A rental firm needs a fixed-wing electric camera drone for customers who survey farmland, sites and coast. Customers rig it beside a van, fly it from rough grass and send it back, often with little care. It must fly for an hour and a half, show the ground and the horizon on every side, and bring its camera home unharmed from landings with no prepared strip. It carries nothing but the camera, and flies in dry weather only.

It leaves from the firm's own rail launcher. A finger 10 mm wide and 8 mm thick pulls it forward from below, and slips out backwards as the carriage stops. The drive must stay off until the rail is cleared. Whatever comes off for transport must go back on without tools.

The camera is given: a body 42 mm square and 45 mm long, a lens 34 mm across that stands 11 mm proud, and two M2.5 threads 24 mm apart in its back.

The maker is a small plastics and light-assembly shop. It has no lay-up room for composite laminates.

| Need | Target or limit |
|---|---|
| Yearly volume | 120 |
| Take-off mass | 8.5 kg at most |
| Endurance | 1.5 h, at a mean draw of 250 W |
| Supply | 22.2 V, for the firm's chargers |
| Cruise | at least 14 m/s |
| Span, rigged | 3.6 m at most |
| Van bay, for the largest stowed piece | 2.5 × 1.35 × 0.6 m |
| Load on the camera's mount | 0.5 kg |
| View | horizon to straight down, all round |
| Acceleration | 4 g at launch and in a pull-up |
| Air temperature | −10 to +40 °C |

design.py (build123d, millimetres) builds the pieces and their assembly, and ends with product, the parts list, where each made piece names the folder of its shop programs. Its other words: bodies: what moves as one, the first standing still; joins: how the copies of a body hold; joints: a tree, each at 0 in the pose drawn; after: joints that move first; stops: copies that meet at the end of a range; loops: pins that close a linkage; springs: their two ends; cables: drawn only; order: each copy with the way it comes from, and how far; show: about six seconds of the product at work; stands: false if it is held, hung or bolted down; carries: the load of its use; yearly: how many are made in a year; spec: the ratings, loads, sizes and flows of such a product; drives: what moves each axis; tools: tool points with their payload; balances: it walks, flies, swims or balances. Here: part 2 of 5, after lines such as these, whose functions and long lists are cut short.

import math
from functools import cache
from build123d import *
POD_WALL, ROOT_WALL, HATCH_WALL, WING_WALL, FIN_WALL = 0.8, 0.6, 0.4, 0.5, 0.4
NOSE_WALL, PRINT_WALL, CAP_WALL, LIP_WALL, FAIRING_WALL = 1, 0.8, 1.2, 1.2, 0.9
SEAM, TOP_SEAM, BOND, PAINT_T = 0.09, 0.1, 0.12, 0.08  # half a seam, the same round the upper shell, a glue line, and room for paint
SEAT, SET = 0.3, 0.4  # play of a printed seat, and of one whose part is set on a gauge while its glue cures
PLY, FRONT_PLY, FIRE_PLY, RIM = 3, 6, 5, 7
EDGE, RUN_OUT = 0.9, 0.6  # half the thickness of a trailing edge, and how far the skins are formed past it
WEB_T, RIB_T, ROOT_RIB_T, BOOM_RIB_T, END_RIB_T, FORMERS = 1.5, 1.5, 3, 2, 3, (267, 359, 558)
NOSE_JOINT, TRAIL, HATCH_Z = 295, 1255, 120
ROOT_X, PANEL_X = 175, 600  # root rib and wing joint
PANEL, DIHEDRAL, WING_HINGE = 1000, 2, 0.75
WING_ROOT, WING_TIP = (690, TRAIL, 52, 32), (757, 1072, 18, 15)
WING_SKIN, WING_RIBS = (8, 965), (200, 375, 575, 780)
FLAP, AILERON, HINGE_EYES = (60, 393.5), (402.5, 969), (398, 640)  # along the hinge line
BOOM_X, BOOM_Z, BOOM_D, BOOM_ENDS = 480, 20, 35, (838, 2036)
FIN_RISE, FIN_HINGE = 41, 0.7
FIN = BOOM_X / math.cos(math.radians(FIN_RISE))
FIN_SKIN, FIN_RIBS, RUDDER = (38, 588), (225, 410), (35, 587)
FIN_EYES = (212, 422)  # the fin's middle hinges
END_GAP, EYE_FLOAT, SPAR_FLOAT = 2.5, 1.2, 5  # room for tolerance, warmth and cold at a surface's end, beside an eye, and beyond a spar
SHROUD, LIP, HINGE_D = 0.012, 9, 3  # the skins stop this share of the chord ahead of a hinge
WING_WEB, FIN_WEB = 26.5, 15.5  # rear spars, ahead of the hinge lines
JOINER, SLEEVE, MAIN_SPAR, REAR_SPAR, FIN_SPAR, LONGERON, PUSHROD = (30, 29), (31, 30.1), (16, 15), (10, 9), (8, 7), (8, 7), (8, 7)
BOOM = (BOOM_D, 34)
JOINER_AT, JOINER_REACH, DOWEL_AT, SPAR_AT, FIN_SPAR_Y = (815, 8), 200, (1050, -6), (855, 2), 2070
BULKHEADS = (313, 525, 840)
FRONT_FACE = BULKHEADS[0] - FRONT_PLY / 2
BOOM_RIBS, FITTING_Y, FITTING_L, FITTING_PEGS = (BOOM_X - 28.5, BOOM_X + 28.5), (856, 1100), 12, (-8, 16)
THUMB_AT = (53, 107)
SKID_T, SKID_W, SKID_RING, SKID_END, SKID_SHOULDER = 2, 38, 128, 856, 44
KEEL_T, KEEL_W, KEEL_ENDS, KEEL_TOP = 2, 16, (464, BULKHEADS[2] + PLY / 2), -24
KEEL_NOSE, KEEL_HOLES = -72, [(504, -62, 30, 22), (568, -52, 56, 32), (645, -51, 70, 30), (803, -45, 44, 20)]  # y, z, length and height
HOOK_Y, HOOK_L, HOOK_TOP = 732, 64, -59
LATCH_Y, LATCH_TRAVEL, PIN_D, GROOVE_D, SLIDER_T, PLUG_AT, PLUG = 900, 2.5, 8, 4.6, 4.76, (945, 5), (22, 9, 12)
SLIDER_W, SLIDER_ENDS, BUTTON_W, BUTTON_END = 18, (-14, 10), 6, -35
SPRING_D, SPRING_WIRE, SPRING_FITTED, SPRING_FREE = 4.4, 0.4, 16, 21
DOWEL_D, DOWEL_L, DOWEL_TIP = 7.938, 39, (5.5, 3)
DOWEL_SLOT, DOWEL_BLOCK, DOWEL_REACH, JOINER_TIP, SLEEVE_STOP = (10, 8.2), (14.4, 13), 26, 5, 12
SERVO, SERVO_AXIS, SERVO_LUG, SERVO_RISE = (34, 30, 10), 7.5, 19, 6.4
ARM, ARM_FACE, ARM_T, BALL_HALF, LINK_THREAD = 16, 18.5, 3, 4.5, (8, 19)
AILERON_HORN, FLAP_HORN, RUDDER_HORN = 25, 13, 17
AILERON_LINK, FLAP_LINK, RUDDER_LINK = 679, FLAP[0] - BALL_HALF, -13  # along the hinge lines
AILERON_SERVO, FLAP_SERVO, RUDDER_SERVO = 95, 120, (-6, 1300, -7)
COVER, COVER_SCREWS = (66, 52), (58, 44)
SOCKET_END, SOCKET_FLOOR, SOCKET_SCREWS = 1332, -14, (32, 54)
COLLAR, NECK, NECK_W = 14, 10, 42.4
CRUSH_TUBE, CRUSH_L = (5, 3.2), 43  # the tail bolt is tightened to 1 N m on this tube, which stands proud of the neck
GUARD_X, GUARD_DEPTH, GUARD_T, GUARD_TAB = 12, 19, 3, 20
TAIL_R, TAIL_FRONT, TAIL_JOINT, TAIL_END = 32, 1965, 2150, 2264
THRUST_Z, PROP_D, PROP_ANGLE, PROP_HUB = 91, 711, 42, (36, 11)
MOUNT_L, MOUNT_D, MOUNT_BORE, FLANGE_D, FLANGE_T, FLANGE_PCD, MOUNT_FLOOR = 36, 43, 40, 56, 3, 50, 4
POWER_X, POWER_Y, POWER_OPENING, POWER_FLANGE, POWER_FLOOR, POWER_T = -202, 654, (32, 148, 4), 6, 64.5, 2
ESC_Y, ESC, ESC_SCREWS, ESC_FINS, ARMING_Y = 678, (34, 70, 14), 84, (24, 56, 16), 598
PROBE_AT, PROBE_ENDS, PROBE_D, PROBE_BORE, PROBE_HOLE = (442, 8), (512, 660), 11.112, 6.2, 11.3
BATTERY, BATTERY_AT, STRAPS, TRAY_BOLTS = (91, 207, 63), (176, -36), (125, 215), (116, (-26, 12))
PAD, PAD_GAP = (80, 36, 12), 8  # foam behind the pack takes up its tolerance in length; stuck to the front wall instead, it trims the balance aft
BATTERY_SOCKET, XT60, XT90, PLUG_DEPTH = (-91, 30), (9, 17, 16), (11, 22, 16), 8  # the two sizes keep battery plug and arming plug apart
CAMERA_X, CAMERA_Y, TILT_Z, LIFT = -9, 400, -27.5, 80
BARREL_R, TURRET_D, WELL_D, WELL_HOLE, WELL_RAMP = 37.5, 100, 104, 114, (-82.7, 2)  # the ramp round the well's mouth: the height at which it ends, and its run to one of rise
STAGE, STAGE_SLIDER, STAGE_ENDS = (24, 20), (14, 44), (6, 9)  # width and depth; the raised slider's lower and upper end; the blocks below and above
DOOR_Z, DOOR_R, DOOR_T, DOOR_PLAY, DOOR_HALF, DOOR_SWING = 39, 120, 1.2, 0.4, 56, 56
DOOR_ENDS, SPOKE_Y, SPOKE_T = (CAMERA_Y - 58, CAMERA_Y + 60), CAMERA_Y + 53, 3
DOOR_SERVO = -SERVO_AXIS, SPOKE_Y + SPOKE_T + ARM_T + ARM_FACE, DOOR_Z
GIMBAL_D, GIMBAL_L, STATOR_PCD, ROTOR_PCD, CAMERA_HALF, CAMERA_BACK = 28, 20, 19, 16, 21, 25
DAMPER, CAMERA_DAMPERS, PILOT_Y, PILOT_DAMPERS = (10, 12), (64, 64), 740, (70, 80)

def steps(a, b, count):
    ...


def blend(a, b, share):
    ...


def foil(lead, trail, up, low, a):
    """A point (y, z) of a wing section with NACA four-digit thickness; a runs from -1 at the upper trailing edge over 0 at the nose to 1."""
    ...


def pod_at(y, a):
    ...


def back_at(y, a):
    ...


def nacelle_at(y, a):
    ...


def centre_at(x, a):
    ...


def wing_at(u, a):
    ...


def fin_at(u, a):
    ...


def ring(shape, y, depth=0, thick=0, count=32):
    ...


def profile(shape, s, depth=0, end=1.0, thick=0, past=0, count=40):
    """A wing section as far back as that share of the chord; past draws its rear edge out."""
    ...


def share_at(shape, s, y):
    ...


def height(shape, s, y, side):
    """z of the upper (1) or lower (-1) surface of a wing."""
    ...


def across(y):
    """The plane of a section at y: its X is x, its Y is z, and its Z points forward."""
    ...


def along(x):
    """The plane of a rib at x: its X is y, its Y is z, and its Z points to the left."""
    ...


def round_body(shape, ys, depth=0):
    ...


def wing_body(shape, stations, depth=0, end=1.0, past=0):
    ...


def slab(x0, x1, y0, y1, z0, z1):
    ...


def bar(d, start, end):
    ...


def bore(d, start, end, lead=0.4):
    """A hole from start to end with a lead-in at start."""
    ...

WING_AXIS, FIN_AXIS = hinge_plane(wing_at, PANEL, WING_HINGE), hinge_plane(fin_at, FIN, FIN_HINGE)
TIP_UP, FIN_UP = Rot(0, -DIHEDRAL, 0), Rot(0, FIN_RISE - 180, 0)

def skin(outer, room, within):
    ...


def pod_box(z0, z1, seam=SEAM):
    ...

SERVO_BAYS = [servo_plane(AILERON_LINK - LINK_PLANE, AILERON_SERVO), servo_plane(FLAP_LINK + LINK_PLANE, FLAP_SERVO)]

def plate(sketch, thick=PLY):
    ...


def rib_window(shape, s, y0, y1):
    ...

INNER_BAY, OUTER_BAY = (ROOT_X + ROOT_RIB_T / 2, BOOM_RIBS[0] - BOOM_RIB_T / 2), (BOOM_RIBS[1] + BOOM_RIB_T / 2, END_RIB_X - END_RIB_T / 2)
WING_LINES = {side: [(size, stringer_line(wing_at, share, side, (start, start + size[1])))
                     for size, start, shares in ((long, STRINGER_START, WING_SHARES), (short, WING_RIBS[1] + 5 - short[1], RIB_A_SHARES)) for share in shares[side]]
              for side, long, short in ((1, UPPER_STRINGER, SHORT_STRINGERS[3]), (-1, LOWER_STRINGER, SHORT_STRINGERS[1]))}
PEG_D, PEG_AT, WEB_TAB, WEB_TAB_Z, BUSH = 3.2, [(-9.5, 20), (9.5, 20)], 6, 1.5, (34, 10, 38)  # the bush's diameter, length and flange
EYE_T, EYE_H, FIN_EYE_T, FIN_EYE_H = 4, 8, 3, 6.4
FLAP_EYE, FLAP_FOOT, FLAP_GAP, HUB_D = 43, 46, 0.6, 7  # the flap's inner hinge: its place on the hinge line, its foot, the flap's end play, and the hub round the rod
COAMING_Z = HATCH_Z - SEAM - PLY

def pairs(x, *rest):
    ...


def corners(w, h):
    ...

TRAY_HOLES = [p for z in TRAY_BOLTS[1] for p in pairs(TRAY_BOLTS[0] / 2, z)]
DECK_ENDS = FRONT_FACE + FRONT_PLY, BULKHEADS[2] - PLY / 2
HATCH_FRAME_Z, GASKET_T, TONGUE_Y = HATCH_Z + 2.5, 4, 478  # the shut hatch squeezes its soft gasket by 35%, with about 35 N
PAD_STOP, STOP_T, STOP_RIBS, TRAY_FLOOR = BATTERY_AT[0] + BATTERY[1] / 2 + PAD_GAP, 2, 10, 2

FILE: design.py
def make_battery_tray():
    """Its rear wall backs the whole pad, and two ribs lead the launch's thrust from it into the bulkhead's post."""
    half, floor, front, rear = BATTERY[0] / 2 + 2.5, BATTERY_AT[1], BATTERY_AT[0] - BATTERY[1] / 2, FRONT_FACE
    top = TRAY_BOLTS[1][1] + 8
    with BuildPart() as part:
        with BuildSketch(Plane.YZ):
            Polygon((front - 2.5, floor - TRAY_FLOOR), (rear, floor - TRAY_FLOOR), (rear, top), (rear - 30, top), (front - 2.5, floor + 14), align=None)
        extrude(amount=half + 2, both=True)
        with BuildSketch(across(rear)):
            with Locations((0, (top + floor - TRAY_FLOOR) / 2)):
                RectangleRounded(TRAY_BOLTS[0] + 14, top - floor + TRAY_FLOOR, 5)
        extrude(amount=4)
        add(slab(-half, half, front, rear + 1, floor, top + 1), mode=Mode.SUBTRACT)
        with BuildSketch(Plane.XY.offset(floor)):
            with Locations(*[p for y in STRAPS for p in pairs(half - 1.4, y)]):
                Rectangle(2.8, 22)
            for y, length in ((96, 26), (sum(STRAPS) / 2, 56), (256, 48)):
                with Locations((0, y)):
                    RectangleRounded(66, length, 6)
        extrude(amount=-3, mode=Mode.SUBTRACT)
        with BuildSketch(Plane.YZ):
            for y, d in ((170, 16), (243, 24), (272, 22)):
                with Locations((y, floor + 8 + d / 2)):
                    Circle(d / 2)
        extrude(amount=half + 2, both=True, mode=Mode.SUBTRACT)
        with BuildSketch(Plane.XY.offset(floor)):
            with Locations((0, PAD_STOP)):
                Rectangle(2 * half, STOP_T, align=(Align.CENTER, Align.MIN))
                with Locations(*pairs(STOP_RIBS, 0)):
                    Rectangle(LIP_WALL, rear - PAD_STOP, align=(Align.CENTER, Align.MIN))
        extrude(amount=PAD[1] + 2)
        with BuildSketch(across(rear)):
            with Locations(*TRAY_HOLES):
                Circle(1.7)
        extrude(amount=4, mode=Mode.SUBTRACT)
    return part.part


def make_battery_pad():
    with BuildSketch() as sketch:
        RectangleRounded(*PAD[:2], 4)
    return plate(sketch.sketch, PAD[2])


def door_drum(r, y0=CAMERA_Y - 80, y1=CAMERA_Y + 80):
    """A cylinder about the door's axis."""
    return bar(2 * r, (0, y0, DOOR_Z), (0, y1, DOOR_Z))


def make_belly_skid():
    """A wear shoe with a ramp in front. Its collar lines the turret's well and seats the door, its keel is bonded into two bulkheads, and its recess is the launch hook, which opens aft."""
    ys = steps(CAMERA_Y - SKID_RING / 2 - 6, SKID_END + 5, 13)
    outer = Solid.make_loft([across(y) * ring(pod_at, y, -BOND - (SKID_T if y > ys[0] else PRINT_WALL)) for y in ys])
    nose, tail, half, under = HOOK_Y - HOOK_L / 2 + 7, HOOK_Y + HOOK_L / 2 - 3, KEEL_W / 2, -100
    mouth = Solid.make_cone(WELL_D / 2, WELL_D / 2 + 6 * WELL_RAMP[1], 6, Plane((0, CAMERA_Y, WELL_RAMP[0]), z_dir=(0, 0, -1)))
    with BuildPart() as inlets:
        with BuildSketch(Plane.XY.offset(KEEL_TOP)):
            with Locations((0, CAMERA_Y)):
                Circle(WELL_HOLE / 2 - 0.3)
        extrude(amount=under - KEEL_TOP)
        add(door_drum(DOOR_R + DOOR_PLAY), mode=Mode.SUBTRACT)
        with BuildSketch(Plane.YZ):
            Polygon((KEEL_ENDS[0], under), (KEEL_ENDS[1], under), (KEEL_ENDS[1], KEEL_TOP), (BULKHEADS[1] - PLY / 2, KEEL_TOP), (KEEL_ENDS[0], KEEL_NOSE), align=None)
            for y, z, length, width in KEEL_HOLES:
                with Locations((y, z)):
                    SlotOverall(length, width, mode=Mode.SUBTRACT)
        extrude(amount=KEEL_T / 2, both=True)
        add([slab(-half, half, y - PLY / 2, y + PLY / 2, under, KEEL_TOP) for y in BULKHEADS[1:]])
        add([slab(-half, half, *BULKHEADS[1:], KEEL_TOP - LIP_WALL, KEEL_TOP), slab(-half, half, HOOK_Y - HOOK_L / 2, HOOK_Y + HOOK_L / 2, under, HOOK_TOP)])
    room = round_body(pod_at, steps(ys[0] - 2, ys[-1] + 2, 13), -BOND).cut(inlets.part)
    with BuildPart() as part:
        with BuildSketch(Plane.XY.offset(KEEL_TOP + 1)):
            with Locations((0, CAMERA_Y)):
                Circle(SKID_RING / 2)
            with Locations((0, (CAMERA_Y + SKID_END) / 2)):
                SlotOverall(SKID_END - CAMERA_Y, SKID_W, rotation=90)
            Polygon(*pairs(SKID_SHOULDER, CAMERA_Y + SKID_SHOULDER)[::-1], *pairs(SKID_W / 2, BULKHEADS[1] - 20), align=None)
        extrude(amount=under - KEEL_TOP)
        add(outer, mode=Mode.INTERSECT)
        add(room, mode=Mode.SUBTRACT)
        add([bar(WELL_D, (0, CAMERA_Y, KEEL_TOP), (0, CAMERA_Y, under)), mouth], mode=Mode.SUBTRACT)
        with BuildSketch(Plane.YZ):
            Polygon(*[(y, HOOK_TOP - depth) for y, depth in ((nose, 3), (nose, 13), (nose + 12, 14), (nose + 12, 25), (tail, 25), (tail, 14), (nose + 24, 3))], align=None)
        extrude(amount=half - 2, both=True, mode=Mode.SUBTRACT)
    return part.part


def make_turret_door():
    """Its spoke is screwed to the servo's arm."""
    low = DOOR_Z - DOOR_R + DOOR_T / 2
    with BuildPart() as part:
        add(door_drum(DOOR_R, *DOOR_ENDS) & slab(-DOOR_HALF, DOOR_HALF, *DOOR_ENDS, low - DOOR_T, 0))
        add(door_drum(DOOR_R - DOOR_T), mode=Mode.SUBTRACT)
        with BuildSketch(across(SPOKE_Y)):
            with Locations((0, DOOR_Z)):
                Circle(6)
            Polygon((-5.5, DOOR_Z), (-4, low + 24), (-12, low + 0.6), (0, low), (12, low + 0.6), (4, low + 24), (5.5, DOOR_Z), align=None)
            with Locations((0, DOOR_Z), (0, DOOR_Z - ARM)):
                Circle(1.6, mode=Mode.SUBTRACT)
        extrude(amount=-SPOKE_T)
    return part.part


DOOR_LUGS, DOOR_LIP, DOOR_FOOT = [(DOOR_SERVO[0] + side * SERVO_LUG, DOOR_SERVO[1]) for side in (1, -1)], 3.5, 5


def make_door_frame():
    """Bonded onto the lower shell. Its lips hold the shut door against the ground on three sides, and its pylon carries the door's servo."""
    (front, rear), left, right, seat = (DOOR_ENDS[0] - 0.5, DOOR_ENDS[1] + 0.5), DOOR_HALF + 2.5, -DOOR_HALF - 8, DOOR_Z - 1
    lip, ys, under = DOOR_R - DOOR_T - DOOR_PLAY, steps(front - 20, rear + 40, 4), -100
    room = round_body(pod_at, ys, POD_WALL + BOND)
    soles = slab(right, left + LIP_WALL, front - DOOR_FOOT, rear + DOOR_FOOT, under, -70).cut(round_body(pod_at, ys, POD_WALL + BOND + 1))
    with BuildPart() as part:
        add([slab(right, left + LIP_WALL, front - LIP_WALL, rear + LIP_WALL, under, 0), soles])
        add([door_drum(lip - LIP_WALL), slab(right, DOOR_HALF - 3, front + DOOR_LIP, rear - DOOR_LIP, under, 0),
             slab(right, left, front, rear, under, 0).cut(door_drum(lip)), slab(-KEEL_W / 2, KEEL_W / 2, rear + LIP_WALL, rear + 20, under, 0)], mode=Mode.SUBTRACT)
        with BuildSketch(*[along(x) for x, _ in DOOR_LUGS]):
            Polygon((rear, under), (DOOR_SERVO[1] + 3, under), (DOOR_SERVO[1] + 3, seat), (DOOR_SERVO[1] - 3, seat), (rear, DOOR_Z - lip + 5), align=None)
        extrude(amount=0.5, both=True)
        with BuildSketch(across(DOOR_SERVO[1])):
            with Locations((DOOR_SERVO[0], DOOR_Z - SERVO[2] / 2 - 1)):
                Rectangle(2 * SERVO_LUG, 88, align=(Align.CENTER, Align.MAX))
                with Locations((0, -44)), GridLocations(1, 28, 1, 3):
                    Circle(12, mode=Mode.SUBTRACT)
        extrude(amount=0.5, both=True)
        add([bar(5.6, (*p, seat), (*p, seat - 9)) for p in DOOR_LUGS])
        add([bar(PILOT_HOLE, (*p, seat), (*p, seat - TAP_L)) for p in DOOR_LUGS], mode=Mode.SUBTRACT)
        add(room, mode=Mode.INTERSECT)
    return part.part


def make_power_tray():
    """Bonded under the skin and to the root rib."""
    outer, inner = (wing_body(centre_at, steps(ROOT_X - 5 - k, ROOT_X + 60 + k, 3), WING_WALL + BOND + k * LIP_WALL).mirror(Plane.YZ) for k in (0, 1))
    rib_face, (width, length, radius) = -ROOT_X - ROOT_RIB_T / 2, POWER_OPENING
    pan = Pos(POWER_X, POWER_Y, POWER_FLOOR - 1) * block(width + 2 * LIP_WALL, length + 2 * LIP_WALL, 20, radius + LIP_WALL)
    room = inner.cut(pan)
    with BuildPart() as part:
        add(outer & slab(POWER_X - width / 2 - POWER_FLANGE, rib_face, POWER_Y - length / 2 - POWER_FLANGE, POWER_Y + length / 2 + POWER_FLANGE, POWER_FLOOR, HATCH_Z))
        add(room, mode=Mode.SUBTRACT)
        with BuildSketch(Plane.XY.offset(POWER_FLOOR)):
            with Locations((POWER_X, ARMING_Y)):
                Rectangle(XT90[0] + 4, XT90[1] + 4)
        extrude(amount=-8)
        with BuildSketch(Plane.XY.offset(POWER_FLOOR + POWER_T)):
            with Locations((POWER_X, POWER_Y)):
                RectangleRounded(*POWER_OPENING)
        extrude(amount=15, mode=Mode.SUBTRACT)
        with BuildSketch(Plane.XY.offset(POWER_FLOOR + POWER_T)):
            with Locations((POWER_X, ARMING_Y)):
                Rectangle(XT90[0] + SEAT, XT90[1] + SEAT)
            with Locations((POWER_X, ESC_Y)):
                Rectangle(ESC_FINS[0] + 0.6, ESC_FINS[1] + 0.6)
                with GridLocations(1, ESC_SCREWS, 1, 2):
                    Circle(1.7)
        extrude(amount=-15, mode=Mode.SUBTRACT)
    return part.part


def make_hatch_tongue():
    """Hooks under the coaming."""
    under = COAMING_Z - 0.1
    with BuildPart() as part:
        with BuildSketch(Plane.YZ):
            Polygon((TONGUE_Y - 17, under - 2.5), (TONGUE_Y + 10, under - 2.5), (TONGUE_Y + 10, HATCH_FRAME_Z), (TONGUE_Y - 8.7, HATCH_FRAME_Z), (TONGUE_Y - 8.7, under),
                    (TONGUE_Y - 14, under), (TONGUE_Y - 17, under - 1.2), align=None)
        extrude(amount=12, both=True)
    return part.part


HATCH_END_T = 1.4


def make_hatch_end():
    """Closes the raised back; its ears take the thumb screws."""
    outline, low = Face(ring(back_at, TRAIL)), THUMB_AT[1] - 8
    lip = round_body(back_at, (TRAIL - 7, TRAIL + 1), HATCH_WALL + BOND).cut(round_body(back_at, (TRAIL - 8, TRAIL + 2), HATCH_WALL + 1.4)) & pod_box(HATCH_FRAME_Z + PLY + 0.3, 250).moved(Pos(0, 1, 0))
    with BuildPart() as part:
        with BuildSketch(across(TRAIL)):
            add(outline)
            with Locations((0, HATCH_Z - 2)):
                Rectangle(2 * ROOT_X, 200, align=(Align.CENTER, Align.MAX), mode=Mode.SUBTRACT)
            with Locations(*pairs(THUMB_AT[0], low + 14)):
                RectangleRounded(22, 28, 8)
            with Locations((0, THRUST_Z)):
                Circle(FLANGE_D / 2 + 1, mode=Mode.SUBTRACT)
            with Locations(*pairs(*THUMB_AT)):
                Circle(2.25, mode=Mode.SUBTRACT)
        extrude(amount=-HATCH_END_T)
        add(lip)
    return part.part


def surface_section(shape, axis, s, wall=0):
    """A control surface square to its hinge line: a round nose, and flats that meet in the trailing edge."""
    p = axis.from_local_coords((s, 0, 0))
    nose = (height(shape, p.X, p.Y, 1) - height(shape, p.X, p.Y, -1)) / 2 - 0.5
    a, b = (axis.to_local_coords(Vector(u, shape(u, 1)[0] - EDGE, 0)) for u in (0, 100))
    tail = a + (b - a) * ((s - a.X) / (b.X - a.X))
    chord, droop = math.hypot(tail.Y, tail.Z), math.atan2(tail.Z, tail.Y)
    wedge, small = math.asin((nose - EDGE) / chord), 0.5 if wall else EDGE
    chord -= (wall + small - EDGE) / math.sin(wedge)
    def spot(centre, r, angle):
        return Vector(centre * math.cos(droop) + r * math.cos(droop + angle), centre * math.sin(droop) + r * math.sin(droop + angle))
    turn = math.pi / 2 - wedge
    front, rear = [spot(0, nose - wall, t) for t in (turn, math.pi, -turn)], [spot(chord, small, t) for t in (-turn, 0, turn)]
    return along(s) * Wire([Edge.make_three_point_arc(*front), Edge.make_line(front[2], rear[0]), Edge.make_three_point_arc(*rear), Edge.make_line(rear[2], front[0])])


def control_surface(shape, axis, ends, ribs, vent):
    """Hollow, on the hinge line's X. ribs: place and thickness; vent: y, z and diameter of the powder holes."""
    stops = [ends[0] + 2, *[s + side * t / 2 for s, t in ribs for side in (-1, 1)], ends[1] - 2]
    outer = Solid.make_loft([surface_section(shape, axis, s) for s in ends], ruled=True)
    rooms = [Solid.make_loft([surface_section(shape, axis, s, PRINT_WALL) for s in bay], ruled=True) for bay in zip(stops[::2], stops[1::2])]
    with BuildPart() as part:
        add(outer)
        add(rooms, mode=Mode.SUBTRACT)
        with BuildSketch(along(ends[0])):
            Circle((HINGE_D + SEAT) / 2)
            for y, z, d in vent:
                with Locations((y, z)):
                    Circle(d / 2)
        extrude(amount=ends[1] - ends[0], mode=Mode.SUBTRACT)
    return part.part


HORN_T, HINGE_BORE = 3, HINGE_D + 0.2


@cache
def make_aileron_left():
    eye, horn = HINGE_EYES[1], AILERON_LINK - BALL_HALF - HORN_T / 2
    body = control_surface(wing_at, WING_AXIS, AILERON, [(520, PRINT_WALL), (eye, EYE_T + 2 * EYE_FLOAT + 1.6), (horn, 1.2), (820, PRINT_WALL)], [(20, -0.4, 8), (32, -0.6, 6)])
    with BuildPart() as part:
        add(body)
        with BuildSketch(along(horn)):
            Polygon((3, -12.2), (-4, -AILERON_HORN + 2), (3, -AILERON_HORN - 3.4), (40, -8.3), align=None)
            with Locations((0, -AILERON_HORN)):
                Circle(4.6)
                Circle(1.6, mode=Mode.SUBTRACT)
        extrude(amount=HORN_T / 2, both=True)
        add(slab(eye - EYE_T / 2 - EYE_FLOAT, eye + EYE_T / 2 + EYE_FLOAT, -20, EYE_H / 2 + 1, -20, 20), mode=Mode.SUBTRACT)
    return part.part


@cache
def make_flap_left():
    """Its horn is an insert in the inner end."""
    body = control_surface(wing_at, WING_AXIS, FLAP, [(170, PRINT_WALL), (285, PRINT_WALL)], [(22, -0.7, 20), (46, -1.5, 14), (66, -2.2, 10)])
    with BuildPart() as part:
        add(body)
        add(bar(8.5, (FLAP[0], 0, FLAP_HORN), (FLAP[0] + 9, 0, FLAP_HORN)))
        add(bar(4, (FLAP[0], 0, FLAP_HORN), (FLAP[0] + 9, 0, FLAP_HORN)), mode=Mode.SUBTRACT)
    return part.part


CRANK_FACE, CRANK_T, CRANK_W, STUB_D, RUDDER_RIB_T = RUDDER_LINK + BALL_HALF, HORN_T, (15, 9), 9, 3


def ruddervator_body(ends, wall=0):
    return Solid.make_loft([surface_section(fin_at, FIN_AXIS, s, wall) for s in ends], ruled=True)


def ruddervator_room():
    return ruddervator_body((RUDDER[0] - 10, RUDDER[1] + 10), FIN_WALL)


def eye_slots():
    """Seen from above: where a ruddervator's nose is cut away for the fin's hinge eyes."""
    with BuildSketch() as sketch:
        with Locations(*[(s, FIN_EYE_H / 2 + EYE_FLOAT) for s in FIN_EYES]):
            RectangleRounded(FIN_EYE_T + 2 * EYE_FLOAT, 16, 1.2, align=(Align.CENTER, Align.MAX))
    return sketch.sketch


@cache
def make_ruddervator_skin_a():
    """On the side of fin skin A. Thin skins on a printed frame keep the tail light."""
    plain, slots = skin(ruddervator_body(RUDDER), ruddervator_room(), slab(0, FIN, -50, 150, SEAM, 50)), eye_slots()
    with BuildPart() as part:
        add(plain)
        extrude(slots, amount=20, both=True, mode=Mode.SUBTRACT)
    return part.part


def make_ruddervator_skin_b():
    return mirror(make_ruddervator_skin_a(), Plane.XY)


def ruddervator_rib(s):
    """From s to s + RUDDER_RIB_T; it stops short of the trailing edge, where water drains."""
    end = 0.72 * (1 - FIN_HINGE) * (fin_at(s, 1)[0] - fin_at(s, 0)[0])
    plain = ruddervator_body((s, s + RUDDER_RIB_T), FIN_WALL + BOND) & slab(0, FIN, -50, end, -50, 50)
    with BuildPart() as part:
        add(plain)
        add(bore(HINGE_D + SEAT, (s, 0, 0), (s + RUDDER_RIB_T, 0, 0)), mode=Mode.SUBTRACT)
    return part.part


def make_ruddervator_frame():
    """Strips behind both seams of the skins, a forked rib at each hinge eye, and the tip."""
    start, end, fork = RUDDER[0] + RUDDER_RIB_T + 0.2, RUDDER[1], FIN_EYE_T / 2 + EYE_FLOAT + 1.5
    body, slots = ruddervator_body((start, end), FIN_WALL + BOND), eye_slots()
    tails = [surface_section(fin_at, FIN_AXIS, s, FIN_WALL + BOND).bounding_box().max.Y for s in (start, end)]
    stops = [start - 1, *[s + side * fork for s in FIN_EYES for side in (-1, 1)], end - 2]
    rooms = [ruddervator_body(bay, FIN_WALL + BOND + PRINT_WALL) & slab(0, FIN, -50, 0, -50, 50) for bay in zip(stops[::2], stops[1::2])]
    with BuildPart() as part:
        with BuildSketch():
            with Locations((0, -3.5)):
                Rectangle(FIN, 10, align=(Align.MIN, Align.MAX))
            Polygon((start, tails[0] - 4), (end, tails[1] - 4), (end + 1, tails[1] + 5), (start - 1, tails[0] + 5), align=None)
            with Locations(*[(s, 0) for s in FIN_EYES]):
                Rectangle(2 * fork, 13)
                Rectangle(1.5, 200)
            with Locations((end, 0)):
                Rectangle(4, 200)
            add(slots, mode=Mode.SUBTRACT)
        extrude(amount=20, both=True)
        add(body, mode=Mode.INTERSECT)
        add([*rooms, bore(HINGE_D + SEAT, (start, 0, 0), (end, 0, 0))], mode=Mode.SUBTRACT)
    return part.part


@cache
def make_ruddervator_crank_left():
    """The root rib, with a shaft and crank that reach into the tail fitting."""
    root = ruddervator_rib(RUDDER[0])
    with BuildPart() as part:
        add(root)
        add(bar(STUB_D, (CRANK_FACE, 0, 0), (RUDDER[0] + 1, 0, 0)))
        with BuildSketch(along(CRANK_FACE)):
            Circle(CRANK_W[0] / 2)
            Polygon(*pairs(CRANK_W[0] / 2 - 0.2, 0)[::-1], *pairs(CRANK_W[1] / 2 - 0.2, RUDDER_HORN), align=None)
            with Locations((0, RUDDER_HORN)):
                Circle(CRANK_W[1] / 2)
                Circle(1.6, mode=Mode.SUBTRACT)
        extrude(amount=CRANK_T)
        add(bore(HINGE_D + SEAT, (CRANK_FACE, 0, 0), (RUDDER[0] + 1, 0, 0)), mode=Mode.SUBTRACT)
    return part.part


def make_aileron_right():
    return mirror(make_aileron_left(), Plane.YZ)


def make_flap_right():
    return mirror(make_flap_left(), Plane.YZ)


def make_ruddervator_crank_right():
    return mirror(make_ruddervator_crank_left(), Plane.YZ)


def hinge_eye(web, thick, high, foot):
    """On the hinge line; its tongue is bonded into the rear spar, on which its foot stands."""
    with BuildPart() as part:
        with BuildSketch(Plane.YZ):
            Circle(high / 2)
            Rectangle(web + WEB_T / 2, high, align=(Align.MAX, Align.CENTER))
            Polygon((-high / 2, high / 2), (WEB_T / 2 - web, foot / 2), (WEB_T / 2 - web, -foot / 2), (-high / 2, -high / 2), align=None)
        extrude(amount=thick / 2, both=True)
        for side in (1, -1):
            add(bore(HINGE_BORE, (side * thick / 2, 0, 0), (0, 0, 0)), mode=Mode.SUBTRACT)
    return part.part


def make_hinge_eye():
    return hinge_eye(WING_WEB, EYE_T, EYE_H, 20)


def make_flap_eye():
    """Beside the flap's horn. Its foot spans the rear spar, and leads the pushrod's force to both skins; its hub is the flap's inner stop."""
    plain, end, leg = hinge_eye(WING_WEB, EYE_T, EYE_H, FLAP_FOOT), FLAP[0] - FLAP_GAP - FLAP_EYE, 3
    with BuildPart() as part:
        add(plain)
        add(bar(HUB_D, (0, 0, 0), (end, 0, 0)))
        add(bore(HINGE_BORE, (end, 0, 0), (0, 0, 0)), mode=Mode.SUBTRACT)
        with BuildSketch(Plane.YZ) as window:
            Polygon((-EYE_H / 2 - 1, 0), *[(WEB_T / 2 - WING_WEB + leg, side * (FLAP_FOOT / 2 - 2.5 * leg)) for side in (1, -1)], align=None)
            fillet(window.vertices(), 2)
        extrude(amount=EYE_T, both=True, mode=Mode.SUBTRACT)
    return part.part


def make_fin_eye():
    return hinge_eye(FIN_WEB, FIN_EYE_T, FIN_EYE_H, 12)


ROOT_WEB, BOSS_L = 1.3, 18
# A head is bonded on each hinge rod: its diameter, and its length in a wing. There its ear is screwed to the floor of a recess in the root
HEAD_D, HEAD_L, HEAD_SEAT, EAR_W, EAR_T, EAR_REACH = 6, 7, 4.5, 7.6, 1.5, 7


def head_ear(width, start, end):
    """Round the hinge line and the screw ahead of it."""
    with BuildPart() as part:
        with BuildSketch(along(start)):
            with Locations((-EAR_REACH / 2, 0)):
                SlotCenterToCenter(EAR_REACH, width)
        extrude(amount=end - start)
    return part.part


def make_wing_rod_head():
    """X runs along the hinge line, from the wing joint."""
    ear, end = head_ear(EAR_W, HEAD_SEAT - EAR_T, HEAD_SEAT), HEAD_SEAT + HEAD_L
    with BuildPart() as part:
        add([ear, bar(HEAD_D, (HEAD_SEAT, 0, 0), (end, 0, 0))])
        chamfer(part.edges().group_by(Axis.X)[-1], 0.4)
        add([bore(HINGE_D + 2 * BOND, (end, 0, 0), (HEAD_SEAT, 0, 0), 0.3), bar(2.5, (0, -EAR_REACH, 0), (end, -EAR_REACH, 0))], mode=Mode.SUBTRACT)
    return part.part


def wing_lip(start, end, share):
    """The skins are bonded onto it."""
    return wing_body(wing_at, (start, end), WING_WALL + BOND, share).cut(wing_body(wing_at, (start - 1, end + 1), WING_WALL + BOND + LIP_WALL, share + 0.02))


@cache
def make_wing_root_left():
    """Its origin lies in the wing joint. It takes up the dihedral and fairs the flap's inner end."""
    axis, edge, reach = TIP_UP * WING_AXIS.location, WING_SKIN[0] - SEAM, FLAP[0] + 25
    band = TIP_UP * slab(-9, edge, 0, TRAIL + 9, -99, 99)
    fairing = axis * slab(-30, FLAP[0] - FLAP_GAP, -5, 200, -50, 50)
    outer = TIP_UP * wing_body(wing_at, (-5, reach)) & band.fuse(fairing)
    lip = TIP_UP * wing_lip(edge - 2, edge + LIP, WING_HINGE + 0.02)
    room = TIP_UP * wing_body(wing_at, (-4, reach + 5), FAIRING_WALL, 0.975) & slab(ROOT_WEB, 200, 0, TRAIL, -99, 99)
    windows = [rib_window(wing_at, 0, *span) for span in ((712, 790), (965, 1036), (1063, 1094), (1135, 1200))]
    socket = (TIP_UP * Pos(0, *SPAR_AT)).position, (TIP_UP * Pos(BOSS_L, *SPAR_AT)).position
    boss, recess, floor = head_ear(EAR_W + 3, -2, HEAD_SEAT + 1.2), head_ear(EAR_W + 2 * SEAT, -3, HEAD_SEAT), HEAD_SEAT + HEAD_L + 1
    with BuildPart() as part:
        add(outer)
        add(room, mode=Mode.SUBTRACT)
        add(lip)
        with BuildSketch(along(1)):
            for y, z, d in ((*JOINER_AT, SLEEVE[0] + 3.4), (*DOWEL_AT, DOWEL_D + 4), (LATCH_Y, 0, PIN_D + 5)):
                with Locations((y, z)):
                    Circle(d / 2)
        extrude(amount=BOSS_L - 1)
        with BuildSketch(along(1)):
            with Locations(PLUG_AT):
                Rectangle(PLUG[0] + 2.6, PLUG[1] + 2.6)
            for y, w in ((JOINER_AT[0], 2), (SPAR_AT[0], 1.2), (LATCH_Y, 1.2), (DOWEL_AT[0], 1.2)):
                top, bottom = height(wing_at, LIP, y, 1) - 1.1, height(wing_at, LIP, y, -1) + 1.5
                with Locations((y, (top + bottom) / 2)):
                    Rectangle(w, top - bottom)
        extrude(amount=LIP)
        add(bar(MAIN_SPAR[0] + 3.2, *socket))
        add(axis * bar(HUB_D, (-1, 0, 0), (FLAP_EYE - EYE_T / 2 - END_GAP, 0, 0)))
        add([axis * boss, axis * bar(HEAD_D + 3, (0, 0, 0), (floor + 1.2, 0, 0)), axis * bar(5.6, (0, -EAR_REACH, 0), (floor, -EAR_REACH, 0))])
        add(slab(-20, SEAM, 0, TRAIL + 9, -99, 99), mode=Mode.SUBTRACT)
        add([Solid.extrude(along(0) * w, (ROOT_WEB + 0.1, 0, 0)) for w in windows], mode=Mode.SUBTRACT)
        add([bore(SLEEVE[0] + SEAT, (SEAM, *JOINER_AT), (BOSS_L + 1, *JOINER_AT)), bore(DOWEL_D + SET, (SEAM, *DOWEL_AT), (BOSS_L - 2, *DOWEL_AT)),
             bore(PIN_D + SET, (BOSS_L, LATCH_Y, 0), (-1, LATCH_Y, 0)), TIP_UP * bore(MAIN_SPAR[0] + SEAT, (BOSS_L, *SPAR_AT), (3, *SPAR_AT)),
             axis * bar(HINGE_BORE, (-3, 0, 0), (FLAP[0], 0, 0)), axis * bar(8, (-3, 0, FLAP_HORN), (4, 0, FLAP_HORN)),
             axis * recess], mode=Mode.SUBTRACT)
        add([axis * bore(HEAD_D + SEAT, (HEAD_SEAT, 0, 0), (floor, 0, 0), 0.3), axis * bar(PILOT_HOLE, (HEAD_SEAT, -EAR_REACH, 0), (floor + 1, -EAR_REACH, 0))], mode=Mode.SUBTRACT)
        with BuildSketch(along(0)):
            with Locations(PLUG_AT):
                Rectangle(PLUG[0] + SET, PLUG[1] + SET)
        extrude(amount=BOSS_L, mode=Mode.SUBTRACT)
    return part.part


TIP_ROUND = 12

def tip_at(u, a):
    """The wing's section, thinning and drawing in over the last few millimetres."""
    lead, trail, up, low = blend(WING_ROOT, WING_TIP, u / PANEL)
    full = math.sqrt(1 - (max(u - PANEL + TIP_ROUND, 0) / (TIP_ROUND + 0.3)) ** 2)
    return foil(lead + TIP_ROUND * (1 - full), trail - TIP_ROUND * (1 - full) / 2, up * full, low * full, a)


HINGE_END = AILERON[1] + 21


@cache
def make_wing_tip_left():
    edge, axis = WING_SKIN[1] + SEAM, WING_AXIS.location
    stations = [edge, *[PANEL - TIP_ROUND * (1 - math.sin(t)) for t in steps(0, math.pi / 2.3, 4)], PANEL]
    outer = Solid.make_loft([along(u) * profile(tip_at, u) for u in stations], ruled=True)
    lip = wing_lip(edge - LIP, edge + 2, WING_HINGE - 0.07)
    room = Solid.make_loft([along(u) * profile(tip_at, u, PRINT_WALL, 0.9) for u in (edge - LIP - 2, *stations[1:4])], ruled=True).cut(axis * slab(0, AILERON[1] + END_GAP + 3.2, -14.5, 200, -50, 50))
    with BuildPart() as part:
        add(outer)
        add(axis * slab(0, AILERON[1] + END_GAP, -13, 200, -50, 50), mode=Mode.SUBTRACT)
        add(room, mode=Mode.SUBTRACT)
        add(lip)
        add([bar(MAIN_SPAR[0] + 3.2, (edge - LIP, *SPAR_AT), (stations[3] + 1, *SPAR_AT)), axis * bar(7, (AILERON[1] + END_GAP + 0.5, 0, 0), (HINGE_END + 2, 0, 0))])
        add([bore(MAIN_SPAR[0] + SEAT, (edge - LIP, *SPAR_AT), (PANEL - 2 * TIP_ROUND + 4, *SPAR_AT)), axis * bore(HINGE_BORE, (AILERON[1] + END_GAP, 0, 0), (HINGE_END, 0, 0))], mode=Mode.SUBTRACT)
    return part.part


def make_wing_root_right():
    return mirror(make_wing_root_left(), Plane.YZ)


def make_wing_tip_right():
    return mirror(make_wing_tip_left(), Plane.YZ)


COVER_TOP, PILOT_HOLE, TAP_L, FRAME_RAIL, FRAME_WEB = WING_WALL + 0.3, 1.7, 6.5, (3.6, 3), 2.2


def under_skin(bay, y):
    """How far above a servo's opening the glue line of the upper skin lies."""
    z = 0
    for _ in range(5):
        p = bay.from_local_coords((0, y, z))
        z += height(wing_at, p.X, p.Y, 1) - WING_WALL - BOND - 0.05 - p.Z
    return z


def servo_frame(bay):
    """Bonded inside the lower skin, and by its web to the upper one, which takes the servo's torque; z = 0 is the lower skin's outer face."""
    lug, top, half = SERVO_RISE + 1, SERVO_RISE + SERVO[2] / 2 + 2.6, SERVO_LUG + 5.5
    with BuildPart() as part:
        with BuildSketch(Plane.XY.offset(COVER_TOP)):
            RectangleRounded(COVER[0] + 10, COVER[1] + 10, 6)
            RectangleRounded(51, 2 * SERVO_LUG + 8, 2, mode=Mode.SUBTRACT)
        extrude(amount=1.2)
        with BuildSketch(Plane.XY.offset(COVER_TOP)):
            with GridLocations(1, 2 * SERVO_LUG + 8 + FRAME_RAIL[0], 1, 2):
                Rectangle(COVER_SCREWS[0], FRAME_RAIL[0])
        extrude(amount=FRAME_RAIL[1])
        with BuildSketch(Plane.XY.offset(COVER_TOP)):
            with Locations(*corners(*COVER_SCREWS)):
                Circle(2.6)
        extrude(amount=TAP_L)
        with BuildSketch(Plane.YZ):
            with Locations((0, COVER_TOP)):
                Rectangle(2 * half, top - COVER_TOP, align=(Align.CENTER, Align.MIN))
                Rectangle(2 * SERVO_LUG + 8, lug - COVER_TOP, align=(Align.CENTER, Align.MIN), mode=Mode.SUBTRACT)
                Rectangle(SERVO[1] + 0.4, top - COVER_TOP - 2, align=(Align.CENTER, Align.MIN), mode=Mode.SUBTRACT)
        extrude(amount=4.5, both=True)
        with BuildSketch(Plane.YZ):
            Polygon((-half, top), (half, top), *[(y, under_skin(bay, y)) for y in steps(half, -half, 4)], align=None)
            with Locations((0, (top + under_skin(bay, 0) - 9) / 2)):
                Circle(0.28 * (under_skin(bay, 0) - 9 - top), mode=Mode.SUBTRACT)
        extrude(amount=FRAME_WEB / 2, both=True)
        add([bay.to_local_coords(line.location * slab(0, size[1], -2, size[2] + 0.5, -0.9, 0.9)) for size, line in WING_LINES[1]], mode=Mode.SUBTRACT)
        with BuildSketch():
            with Locations(*corners(*COVER_SCREWS), (0, SERVO_LUG), (0, -SERVO_LUG)):
                Circle(PILOT_HOLE / 2)
        extrude(amount=top, mode=Mode.SUBTRACT)
    return part.part


def make_aileron_servo_frame():
    return servo_frame(SERVO_BAYS[0])


def make_flap_servo_frame():
    return servo_frame(SERVO_BAYS[1])


def cover(size, screws, slot=None, guard=False):
    with BuildSketch() as sketch:
        RectangleRounded(*size, 4)
        with Locations(*corners(*screws)):
            Circle(1.2, mode=Mode.SUBTRACT)
        if slot:
            with Locations(slot):
                SlotOverall(26, ARM_T + 2, rotation=90, mode=Mode.SUBTRACT)
        if guard:
            with Locations((GUARD_X, 0)):
                Rectangle(GUARD_T + 0.2, GUARD_TAB + 0.2, mode=Mode.SUBTRACT)
    return plate(sketch.sketch, 1)


def make_aileron_cover():
    return cover(COVER, COVER_SCREWS, (ARM_FACE + ARM_T / 2, SERVO_AXIS), guard=True)


def make_link_guard():
    """A skid beside the aileron's servo arm, which meets the ground first when a wing drops; X runs aft."""
    half = COVER[1] / 2
    with BuildSketch() as sketch:
        Polygon((-half, 0), (-half, -1.5), (2, -GUARD_DEPTH), (half, -GUARD_DEPTH), (half, 0), align=None)
        fillet(sketch.vertices().group_by(Axis.Y)[0], 8)
        Rectangle(GUARD_TAB, 2)
    return plate(sketch.sketch, GUARD_T)


def make_flap_cover():
    return cover(COVER, COVER_SCREWS)


def make_socket_cover():
    return cover((SOCKET_SCREWS[0] + 14, SOCKET_SCREWS[1] + 8), SOCKET_SCREWS, (RUDDER_SERVO[0] + ARM_FACE + ARM_T / 2, SERVO_AXIS))


CLAMP_Z, CLAMP_W, BOOM_SEAT = BOOM_D / 2 + 7.5, 11, BOOM_D + SEAT


def collar():
    """A slit clamp round the boom, from y = 0 to COLLAR; a cut across its upper half lets it close."""
    with BuildPart() as part:
        with BuildSketch(across(COLLAR)):
            Circle(BOOM_SEAT / 2 + 4)
            with Locations((0, BOOM_D / 2)):
                RectangleRounded(CLAMP_W, 24, 2)
        extrude(amount=COLLAR)
        add([slab(-1, 1, -1, COLLAR + 1, 0, 40), slab(-30, 30, -1, 1, 0, 40), bar(3.4, (-20, COLLAR / 2, CLAMP_Z), (20, COLLAR / 2, CLAMP_Z))], mode=Mode.SUBTRACT)
    return part.part


@cache
def make_boom_socket_left():
    """Its origin lies under the boom's axis. It alone is bonded to the boom; it ends the boom's fairing and holds the ruddervator's servo."""
    x, y, z = RUDDER_SERVO
    front = TRAIL - 14
    outer = round_body(nacelle_at, steps(TRAIL + SEAM, SOCKET_END, 2))
    lip = round_body(nacelle_at, (front, TRAIL + 2), WING_WALL + BOND).cut(round_body(nacelle_at, (front - 1, TRAIL + 3), WING_WALL + BOND + CAP_WALL))
    step = y - SOCKET_SCREWS[1] / 2 - 4.3
    room = round_body(nacelle_at, steps(front - 2, SOCKET_END - 1.5, 2), CAP_WALL).cut(slab(-40, 40, step - 1.2, SOCKET_END, -30, SOCKET_FLOOR + 1.2))
    spots = [(dx, y + dy) for dx, dy in corners(*SOCKET_SCREWS)]
    with BuildPart() as part:
        add(outer)
        add(room, mode=Mode.SUBTRACT)
        add(lip)
        add(bar(BOOM_SEAT + 2.4, (0, TRAIL + 10, BOOM_Z), (0, SOCKET_END, BOOM_Z)))
        add(slab(-40, 40, step, SOCKET_END + 1, -30, SOCKET_FLOOR), mode=Mode.SUBTRACT)
        add(slab(x - SERVO[0] / 2 - 0.4, x + ARM_FACE + ARM_T + 3, y - SERVO_LUG - 4.5, y + SERVO_LUG + 4.5, -30, z + 3), mode=Mode.SUBTRACT)
        with BuildSketch(Plane.XY.offset(SOCKET_FLOOR)):
            with Locations(*spots):
                Circle(2.6)
        extrude(amount=BOOM_Z - SOCKET_FLOOR - 5)
        with BuildSketch(Plane.XY.offset(z + 1)):
            with Locations((x, y + SERVO_LUG), (x, y - SERVO_LUG)):
                Circle(3.2)
        extrude(amount=12)
        add([*[bar(PILOT_HOLE, (*p, SOCKET_FLOOR), (*p, SOCKET_FLOOR + 7)) for p in spots], *[bar(PILOT_HOLE, (x, y + dy, z), (x, y + dy, z + 7)) for dy in (SERVO_LUG, -SERVO_LUG)]], mode=Mode.SUBTRACT)
        add(bore(BOOM_SEAT, (0, TRAIL + 10, BOOM_Z), (0, SOCKET_END, BOOM_Z)), mode=Mode.SUBTRACT)
    return part.part


TAIL_WALL, CONE_WALL, TAIL_SPIGOT, ROD_SLOT = 1, 0.9, 12, (4.5, 18, 2062)
TAIL_BOLT_Y, HEEL = TAIL_FRONT - NECK / 2, (5, 6)  # the skid under each tail fitting: width and depth
HINGE_START, FIN_ROD_START = RUDDER_LINK - 1, -29
CONE_SPOTS = [Plane(FIN_UP * Pos(0, TAIL_JOINT + TAIL_SPIGOT / 2, 0) * Rot(turn, 0, 0)).offset(TAIL_R) for turn in (0, 180)]


@cache
def make_tail_fitting_left():
    """Its origin lies on the boom's axis. It is clamped and bolted to the boom, whose seat hangs in two walls, and carries the fin's root and lower hinge."""
    axis, edge, inside, spigot = FIN_UP * FIN_AXIS.location, FIN_SKIN[0] - SEAM, TAIL_R - TAIL_WALL, TAIL_R - CONE_WALL - 0.2
    end = share_at(fin_at, edge, TAIL_JOINT - 2)
    stub = FIN_UP * wing_body(fin_at, (TAIL_R - 6, edge), 0, end)
    lip = FIN_UP * wing_body(fin_at, (edge - 2, edge + LIP), FIN_WALL + BOND, end - 0.005)
    stub_room = FIN_UP * wing_body(fin_at, (TAIL_R - 8, edge + LIP + 2), FIN_WALL + 1.2, end - 0.02)
    clamp = Pos(0, TAIL_FRONT - NECK, 0) * Rot(0, 0, 180) * collar()
    with BuildSketch() as outer:
        Polygon((0, TAIL_FRONT), (TAIL_R, TAIL_FRONT), (TAIL_R, TAIL_JOINT), (spigot, TAIL_JOINT), (spigot, TAIL_JOINT + TAIL_SPIGOT - 0.6), (spigot - 0.6, TAIL_JOINT + TAIL_SPIGOT), (0, TAIL_JOINT + TAIL_SPIGOT), align=None)
        fillet(outer.vertices().group_by(Axis.Y)[0].sort_by(Axis.X)[-1], 9)
    with BuildSketch() as room:
        Polygon((BOOM_SEAT / 2 + 1, TAIL_FRONT + 1.5), (inside, TAIL_FRONT + 1.5), (inside, TAIL_JOINT - 3.5), (spigot - CAP_WALL, TAIL_JOINT - 1.5), (spigot - CAP_WALL, TAIL_END), (0, TAIL_END), (0, BOOM_ENDS[1]),
                (BOOM[1] / 2 - 2, BOOM_ENDS[1]), (BOOM[1] / 2 - 2, BOOM_ENDS[1] + 1.2), (BOOM_SEAT / 2 + 1, BOOM_ENDS[1] + 1.2), align=None)
        fillet(room.vertices().group_by(Axis.Y)[0].sort_by(Axis.X)[-1], 8.5)
    with BuildSketch(axis * along(HINGE_START).location) as bracket:
        Polygon((-37, -TAIL_R), (-25, -TAIL_R), (3.4, -2.2), (0, 4), (-37, -8), align=None)
        Circle(4.2)
        Rectangle(FIN_AXIS.origin.Y - FIN_SPAR_Y, 5, align=(Align.MAX, Align.CENTER))  # a strut to the spar takes the pushrod's force
    web = extrude(bracket.sketch, amount=CRANK_FACE - 0.5 - HINGE_START, dir=Plane(axis).x_dir) & bar(2 * inside - 1.4, (0, TAIL_FRONT, 0), (0, TAIL_END, 0))
    with BuildPart() as part:
        revolve(outer.sketch, Axis.Y)
        add([stub, lip])
        revolve(room.sketch, Axis.Y, mode=Mode.SUBTRACT)
        add(stub_room, mode=Mode.SUBTRACT)
        with BuildSketch(across(BOOM_ENDS[1])):
            Circle(TAIL_R - 0.3)
            Circle(BOOM_SEAT / 2 + 0.5, mode=Mode.SUBTRACT)
            with Locations((ROD_SLOT[0], -BOOM_SEAT / 2 - 1.2)):
                Rectangle(ROD_SLOT[1], TAIL_R, align=(Align.CENTER, Align.MAX), mode=Mode.SUBTRACT)
        extrude(amount=-CAP_WALL)
        with BuildSketch(Plane.YZ):
            Polygon((FIN_SPAR_Y, 0.5 - TAIL_R), (TAIL_JOINT - 25, -TAIL_R - HEEL[1]), (TAIL_JOINT - 3, -TAIL_R - HEEL[1]), (TAIL_JOINT - 1, 0.5 - TAIL_R), align=None)
        extrude(amount=HEEL[0] / 2, both=True)
        add([bar(BOOM_SEAT + 6, (0, TAIL_FRONT - NECK, 0), (0, TAIL_FRONT + 1, 0)), bar(9, (-NECK_W / 2, TAIL_BOLT_Y, 0), (NECK_W / 2, TAIL_BOLT_Y, 0))])
        add([bore(CRUSH_TUBE[0] + 0.2, (side * NECK_W / 2, TAIL_BOLT_Y, 0), (0, TAIL_BOLT_Y, 0), 0.3) for side in (1, -1)], mode=Mode.SUBTRACT)
        add(FIN_UP * bar(FIN_SPAR[0] + 2.2, (-inside + 0.2, FIN_SPAR_Y, 0), (edge + LIP, FIN_SPAR_Y, 0)))
        add(FIN_UP * slab(TAIL_R - 3, edge + LIP, FIN_SPAR_Y - 0.5, FIN_SPAR_Y + 0.5, -11, 11))
        add(web)
        add([bar(5.2, spot.offset(-CONE_WALL - 0.6).origin, spot.offset(-TAP_L - 0.5).origin) for spot in CONE_SPOTS])
        add(clamp)
        add([bar(PILOT_HOLE, spot.origin, spot.offset(-8).origin) for spot in CONE_SPOTS], mode=Mode.SUBTRACT)
        add([bore(BOOM_SEAT, (0, TAIL_FRONT - NECK - COLLAR, 0), (0, BOOM_ENDS[1], 0), 0.8), FIN_UP * bore(FIN_SPAR[0] + SEAT, (edge + LIP, FIN_SPAR_Y, 0), (-24, FIN_SPAR_Y, 0)),
             axis * bore(HINGE_BORE, (HINGE_START, 0, 0), (CRANK_FACE, 0, 0))], mode=Mode.SUBTRACT)
        with BuildSketch(Plane.XY.offset(-BOOM_SEAT / 2 - 2.4)):  # way for the pushrod
            with Locations((ROD_SLOT[0], TAIL_FRONT)):
                SlotOverall(2 * (ROD_SLOT[2] - TAIL_FRONT), ROD_SLOT[1], rotation=90)
        extrude(amount=-TAIL_R, mode=Mode.SUBTRACT)
    return part.part


def make_fin_rod_head():
    """z runs along the hinge line. It is shut in between the tail fitting's bracket and the tail cone."""
    r, seat, crown = HEAD_D / 2, HINGE_D / 2 + BOND, FIN_ROD_START - EAR_T
    return turned((0, crown), (r - 1.2, crown), (r, crown + 1.2), (r, HINGE_START), (seat + 0.3, HINGE_START), (seat, HINGE_START - 0.3), (seat, FIN_ROD_START), (0, FIN_ROD_START))


def cone_body(wall):
    with BuildPart() as part:
        with BuildSketch():
            with BuildLine():
                rim = Line((TAIL_R - wall, TAIL_JOINT + SEAM - wall), (TAIL_R - wall, TAIL_JOINT + 34))
                flank = JernArc(rim @ 1, (0, 1), 150 - wall, 22)
                nose = TangentArc(flank @ 1, (0, TAIL_END - 8.5 - wall), tangent=flank % 1)
                Polyline(nose @ 1, (0, (rim @ 0).Y), rim @ 0)
            make_face()
        revolve(axis=Axis.Y)
    return part.part


@cache
def make_tail_cone_left():
    outer, room, axis = cone_body(0), cone_body(CONE_WALL), FIN_UP * FIN_AXIS.location
    with BuildPart() as part:
        add(outer)
        add(room, mode=Mode.SUBTRACT)
        with BuildSketch(axis * along(TAIL_R - 9).location):  # notch for the ruddervator's shaft
            with Locations((-30, 0)):
                SlotCenterToCenter(60, STUB_D + 1.6)
        extrude(amount=14, mode=Mode.SUBTRACT)
        with BuildSketch(*CONE_SPOTS):
            Circle(1.2)
        extrude(amount=2, both=True, mode=Mode.SUBTRACT)
    return part.part


def make_boom_socket_right():
    return mirror(make_boom_socket_left(), Plane.YZ)


def make_tail_fitting_right():
    return mirror(make_tail_fitting_left(), Plane.YZ)


def make_tail_cone_right():
    return mirror(make_tail_cone_left(), Plane.YZ)


FIN_SPAR_ENDS, FIN_HINGE_END = (-24, FIN - 16), RUDDER[1] + 18


def make_apex_joiner():
    """Its origin lies on the centre line at the height of the booms."""
    fin, axis, edge = Pos(BOOM_X, 0, 0) * FIN_UP, FIN_AXIS.location, FIN_SKIN[1] + SEAM
    outer = wing_body(fin_at, (edge, FIN + 14))
    lip = wing_body(fin_at, (edge - LIP, edge + 2), FIN_WALL + BOND, FIN_HINGE - 0.1)
    rooms = [wing_body(fin_at, (start, FIN + 16), wall, 0.9).cut(axis * slab(0, RUDDER[1] + END_GAP + 1.4, -10.5, 200, -50, 50)) for start, wall in ((edge - LIP - 2, FIN_WALL + 0.95), (edge + 1.5, PRINT_WALL))]
    with BuildPart() as half:
        add([outer, lip])
        add(axis * slab(0, RUDDER[1] + END_GAP, -9, 200, -50, 50), mode=Mode.SUBTRACT)
        for room in rooms:
            add(room, mode=Mode.SUBTRACT)
        add([bar(FIN_SPAR[0] + 2.2, (edge, FIN_SPAR_Y, 0), (FIN + 10, FIN_SPAR_Y, 0)), slab(edge + 1, FIN + 12, FIN_SPAR_Y - 0.5, FIN_SPAR_Y + 0.5, -8.7, 8.7), axis * bar(6, (RUDDER[1] + END_GAP + 0.4, 0, 0), (FIN_HINGE_END + 1.5, 0, 0))])
        add([bore(FIN_SPAR[0] + SEAT, (edge, FIN_SPAR_Y, 0), (FIN_SPAR_ENDS[1], FIN_SPAR_Y, 0)), axis * bore(HINGE_BORE, (RUDDER[1] + END_GAP, 0, 0), (FIN_HINGE_END, 0, 0))], mode=Mode.SUBTRACT)
    left = fin * half.part & slab(0, BOOM_X, 0, TAIL_END, 0, FIN)
    with BuildPart() as part:
        add(left)
        mirror(about=Plane.YZ)
    return part.part


def make_latch_housing():
    """X runs aft, Y up, Z toward the wing joint; the origin lies on the pin's axis in the slider's middle plane."""
    face, top = SLIDER_T / 2 + 0.1, SLIDER_ENDS[1] + SPRING_FITTED
    with BuildPart() as part:
        with BuildSketch(Plane.XY.offset(face)):
            with Locations((0, (top + SLIDER_ENDS[0]) / 2 - 1)):
                RectangleRounded(SLIDER_W + 8, top - SLIDER_ENDS[0] + 8, 3)
        extrude(amount=-9)
        with BuildSketch(Plane.XY.offset(face)):
            with Locations(*PEG_AT):
                Circle(PEG_D / 2)
        extrude(amount=END_RIB_T - 0.5)
        with BuildSketch(Plane.XY.offset(face)):
            with Locations((0, SLIDER_ENDS[0])):
                Rectangle(SLIDER_W + 0.5, SLIDER_ENDS[1] + LATCH_TRAVEL - SLIDER_ENDS[0], align=(Align.CENTER, Align.MIN))
                Rectangle(SPRING_D + 0.6, top - SLIDER_ENDS[0], align=(Align.CENTER, Align.MIN))
                Rectangle(BUTTON_W + 0.5, 20)
        extrude(amount=-SLIDER_T - 0.35, mode=Mode.SUBTRACT)
        add(bore(PIN_D + 0.9, (0, 0, -face - 0.15), (0, 0, -10)), mode=Mode.SUBTRACT)
    return part.part


def make_dowel_socket():
    """X runs aft and z = 0 lies in the wing joint. The centre wing's rear spar slides in it; its slot sets the incidence and leaves the joiner alone to locate the wing fore and aft."""
    with BuildPart() as part:
        with BuildSketch():
            RectangleRounded(*DOWEL_BLOCK, 4)
        extrude(amount=-DOWEL_REACH - 14)
        with BuildSketch(Plane.XY.offset(-END_RIB_T)):
            RectangleRounded(DOWEL_BLOCK[0] + 6, DOWEL_BLOCK[1] + 6, 5)
        extrude(amount=-1.5)
        with BuildSketch():
            SlotOverall(*DOWEL_SLOT)
        extrude(amount=1.5 - DOWEL_REACH, mode=Mode.SUBTRACT)
        chamfer(part.faces().sort_by(Axis.Z)[-1].inner_wires()[0].edges(), 0.8)
        add(bore(REAR_SPAR[0] + SEAT, (0, 0, -DOWEL_REACH - 14), (0, 0, -DOWEL_REACH)), mode=Mode.SUBTRACT)
    return part.part


def make_sleeve_bush():
    """z = 0 lies in the wing joint. It is bonded into the end rib, and the centre sleeve slides in it."""
    (outer, length, flange), r = BUSH, (SLEEVE[0] + SEAT) / 2
    return turned((r, 0), (outer / 2, 0), (outer / 2, -END_RIB_T), (flange / 2, -END_RIB_T), (flange / 2, -END_RIB_T - 1.2), (outer / 2, -END_RIB_T - 1.2), (outer / 2, -length), (r + 0.5, -length), (r, 0.5 - length))


def make_joiner_tip():
    """Leads the joiner into its sleeves."""
    r, seat = JOINER[0] / 2 - 0.1, JOINER[1] / 2 - 0.1
    return turned((seat - 1, -6), (seat - 0.3, -6), (seat, -5.5), (seat, 0), (r, 0), (r - 2.5, JOINER_TIP), (r - 3.7, JOINER_TIP), (seat - 1, 0))


def make_pushrod_plug():
    """Holds a stud in the end of a tail pushrod."""
    r, seat = PUSHROD[0] / 2, PUSHROD[1] / 2 - 0.1
    return turned((1.6, -14), (seat - 0.4, -14), (seat, -13.6), (seat, 0), (r, 0), (r - 1, 1.5), (1.6, 1.5))


FITTING_WALL, FITTING_FEET = 2, (-14, 22)


def make_boom_fitting():
    """Its origin lies on the boom's axis; both feet are pegged and bonded to the boom ribs. The boom is waxed here and the gap filled with epoxy, so that it slides without play."""
    half, (low, high) = BOOM_X - BOOM_RIBS[0] - BOOM_RIB_T / 2 - BOND, (z - BOOM_Z for z in FITTING_FEET)
    with BuildPart() as part:
        with BuildSketch():
            Circle(BOOM_SEAT / 2 + FITTING_WALL)
            with Locations(*pairs(half - LIP_WALL / 2, (low + high) / 2)):
                Rectangle(LIP_WALL, high - low)
        extrude(amount=FITTING_L / 2, both=True)
        with BuildSketch():
            Polygon((-half, low), (1 - half, low), (0, -BOOM_SEAT / 2 - 5), (half - 1, low), (half, low), (half, high), (0, BOOM_SEAT / 2), (-half, high), align=None)
        extrude(amount=FITTING_WALL / 2, both=True)
        add([bar(PEG_D, (x, z - BOOM_Z, 0), (x + math.copysign(BOOM_RIB_T, x), z - BOOM_Z, 0)) for x in (half, -half) for z in FITTING_PEGS])
        add([bore(BOOM_SEAT, (0, 0, side * FITTING_L / 2), (0, 0, 0), 0.6) for side in (1, -1)], mode=Mode.SUBTRACT)
    return part.part


PLUG_ENDS, PLUG_WALL = (TAIL_FRONT - NECK - COLLAR - 2, TAIL_FRONT + 2), 1.2


def make_boom_plug():
    """Bonded into the boom, whose wall it backs under the tail's clamp and round the crush tube; z = 0 lies on the bolt."""
    r, (front, rear) = BOOM[1] / 2 - BOND, (y - TAIL_BOLT_Y for y in PLUG_ENDS)
    body = turned((0, front), (r - 0.4, front), (r, front + 0.4), (r, rear), (0, rear))
    room = bar(2 * (r - PLUG_WALL), (0, 0, front), (0, 0, rear)).cut(bar(CRUSH_TUBE[0] + 2.6, (-r, 0, 0), (r, 0, 0)))
    with BuildPart() as part:
        add(body)
        add([room, bar(CRUSH_TUBE[0] + 0.1, (-BOOM_D, 0, 0), (BOOM_D, 0, 0))], mode=Mode.SUBTRACT)
    return part.part


PROBE_BLOCK_L = 40


def make_probe_block():
    """Bonded to the boom rib."""
    with BuildPart() as part:
        with BuildSketch(across(0)):
            Circle(PROBE_D / 2 + 1.5)
            Rectangle(INNER_BAY[1] - PROBE_AT[0], PROBE_D + 5, align=(Align.MIN, Align.CENTER))
        extrude(amount=PROBE_BLOCK_L)
        add([bore(PROBE_D + SEAT, (0, -PROBE_BLOCK_L, 0), (0, -2, 0)), bar(PROBE_BORE + 2, (0, -3, 0), (0, 1, 0))], mode=Mode.SUBTRACT)
    return part.part


CRADLE_T, CRADLE_SINK, CRADLE_WEB, YOKE_T, TURRET_WALL, TURRET_FLOOR, CARRIAGE_T = 5, 1.5, 2, 4, 0.9, 1.5, 3
PAN_FACE, YOKE_LEG = BARREL_R + 7 + YOKE_T, CAMERA_X + CAMERA_HALF + CRADLE_T + GIMBAL_L
CAMERA_FRAME_Z = TILT_Z + PAN_FACE + GIMBAL_L
CARRIAGE_Z, STAGE_FACE = CAMERA_FRAME_Z - DAMPER[1], DECK_ENDS[0] + STAGE[1]
YOKE_W, CHEEK_T, CHEEK_X, YOKE_PORT = GIMBAL_D + 7, 2, CAMERA_X + CAMERA_HALF + 6, 28
CARRIAGE_SCREWS = [(x, sum(STAGE_SLIDER) / 2 + z) for x, z in corners(12, 20)]
CAMERA_SPOTS, CUP_SCREWS = [(x, CAMERA_Y + y) for x, y in corners(*CAMERA_DAMPERS)], [(YOKE_LEG + 2.6, y) for y in (7, -7)]
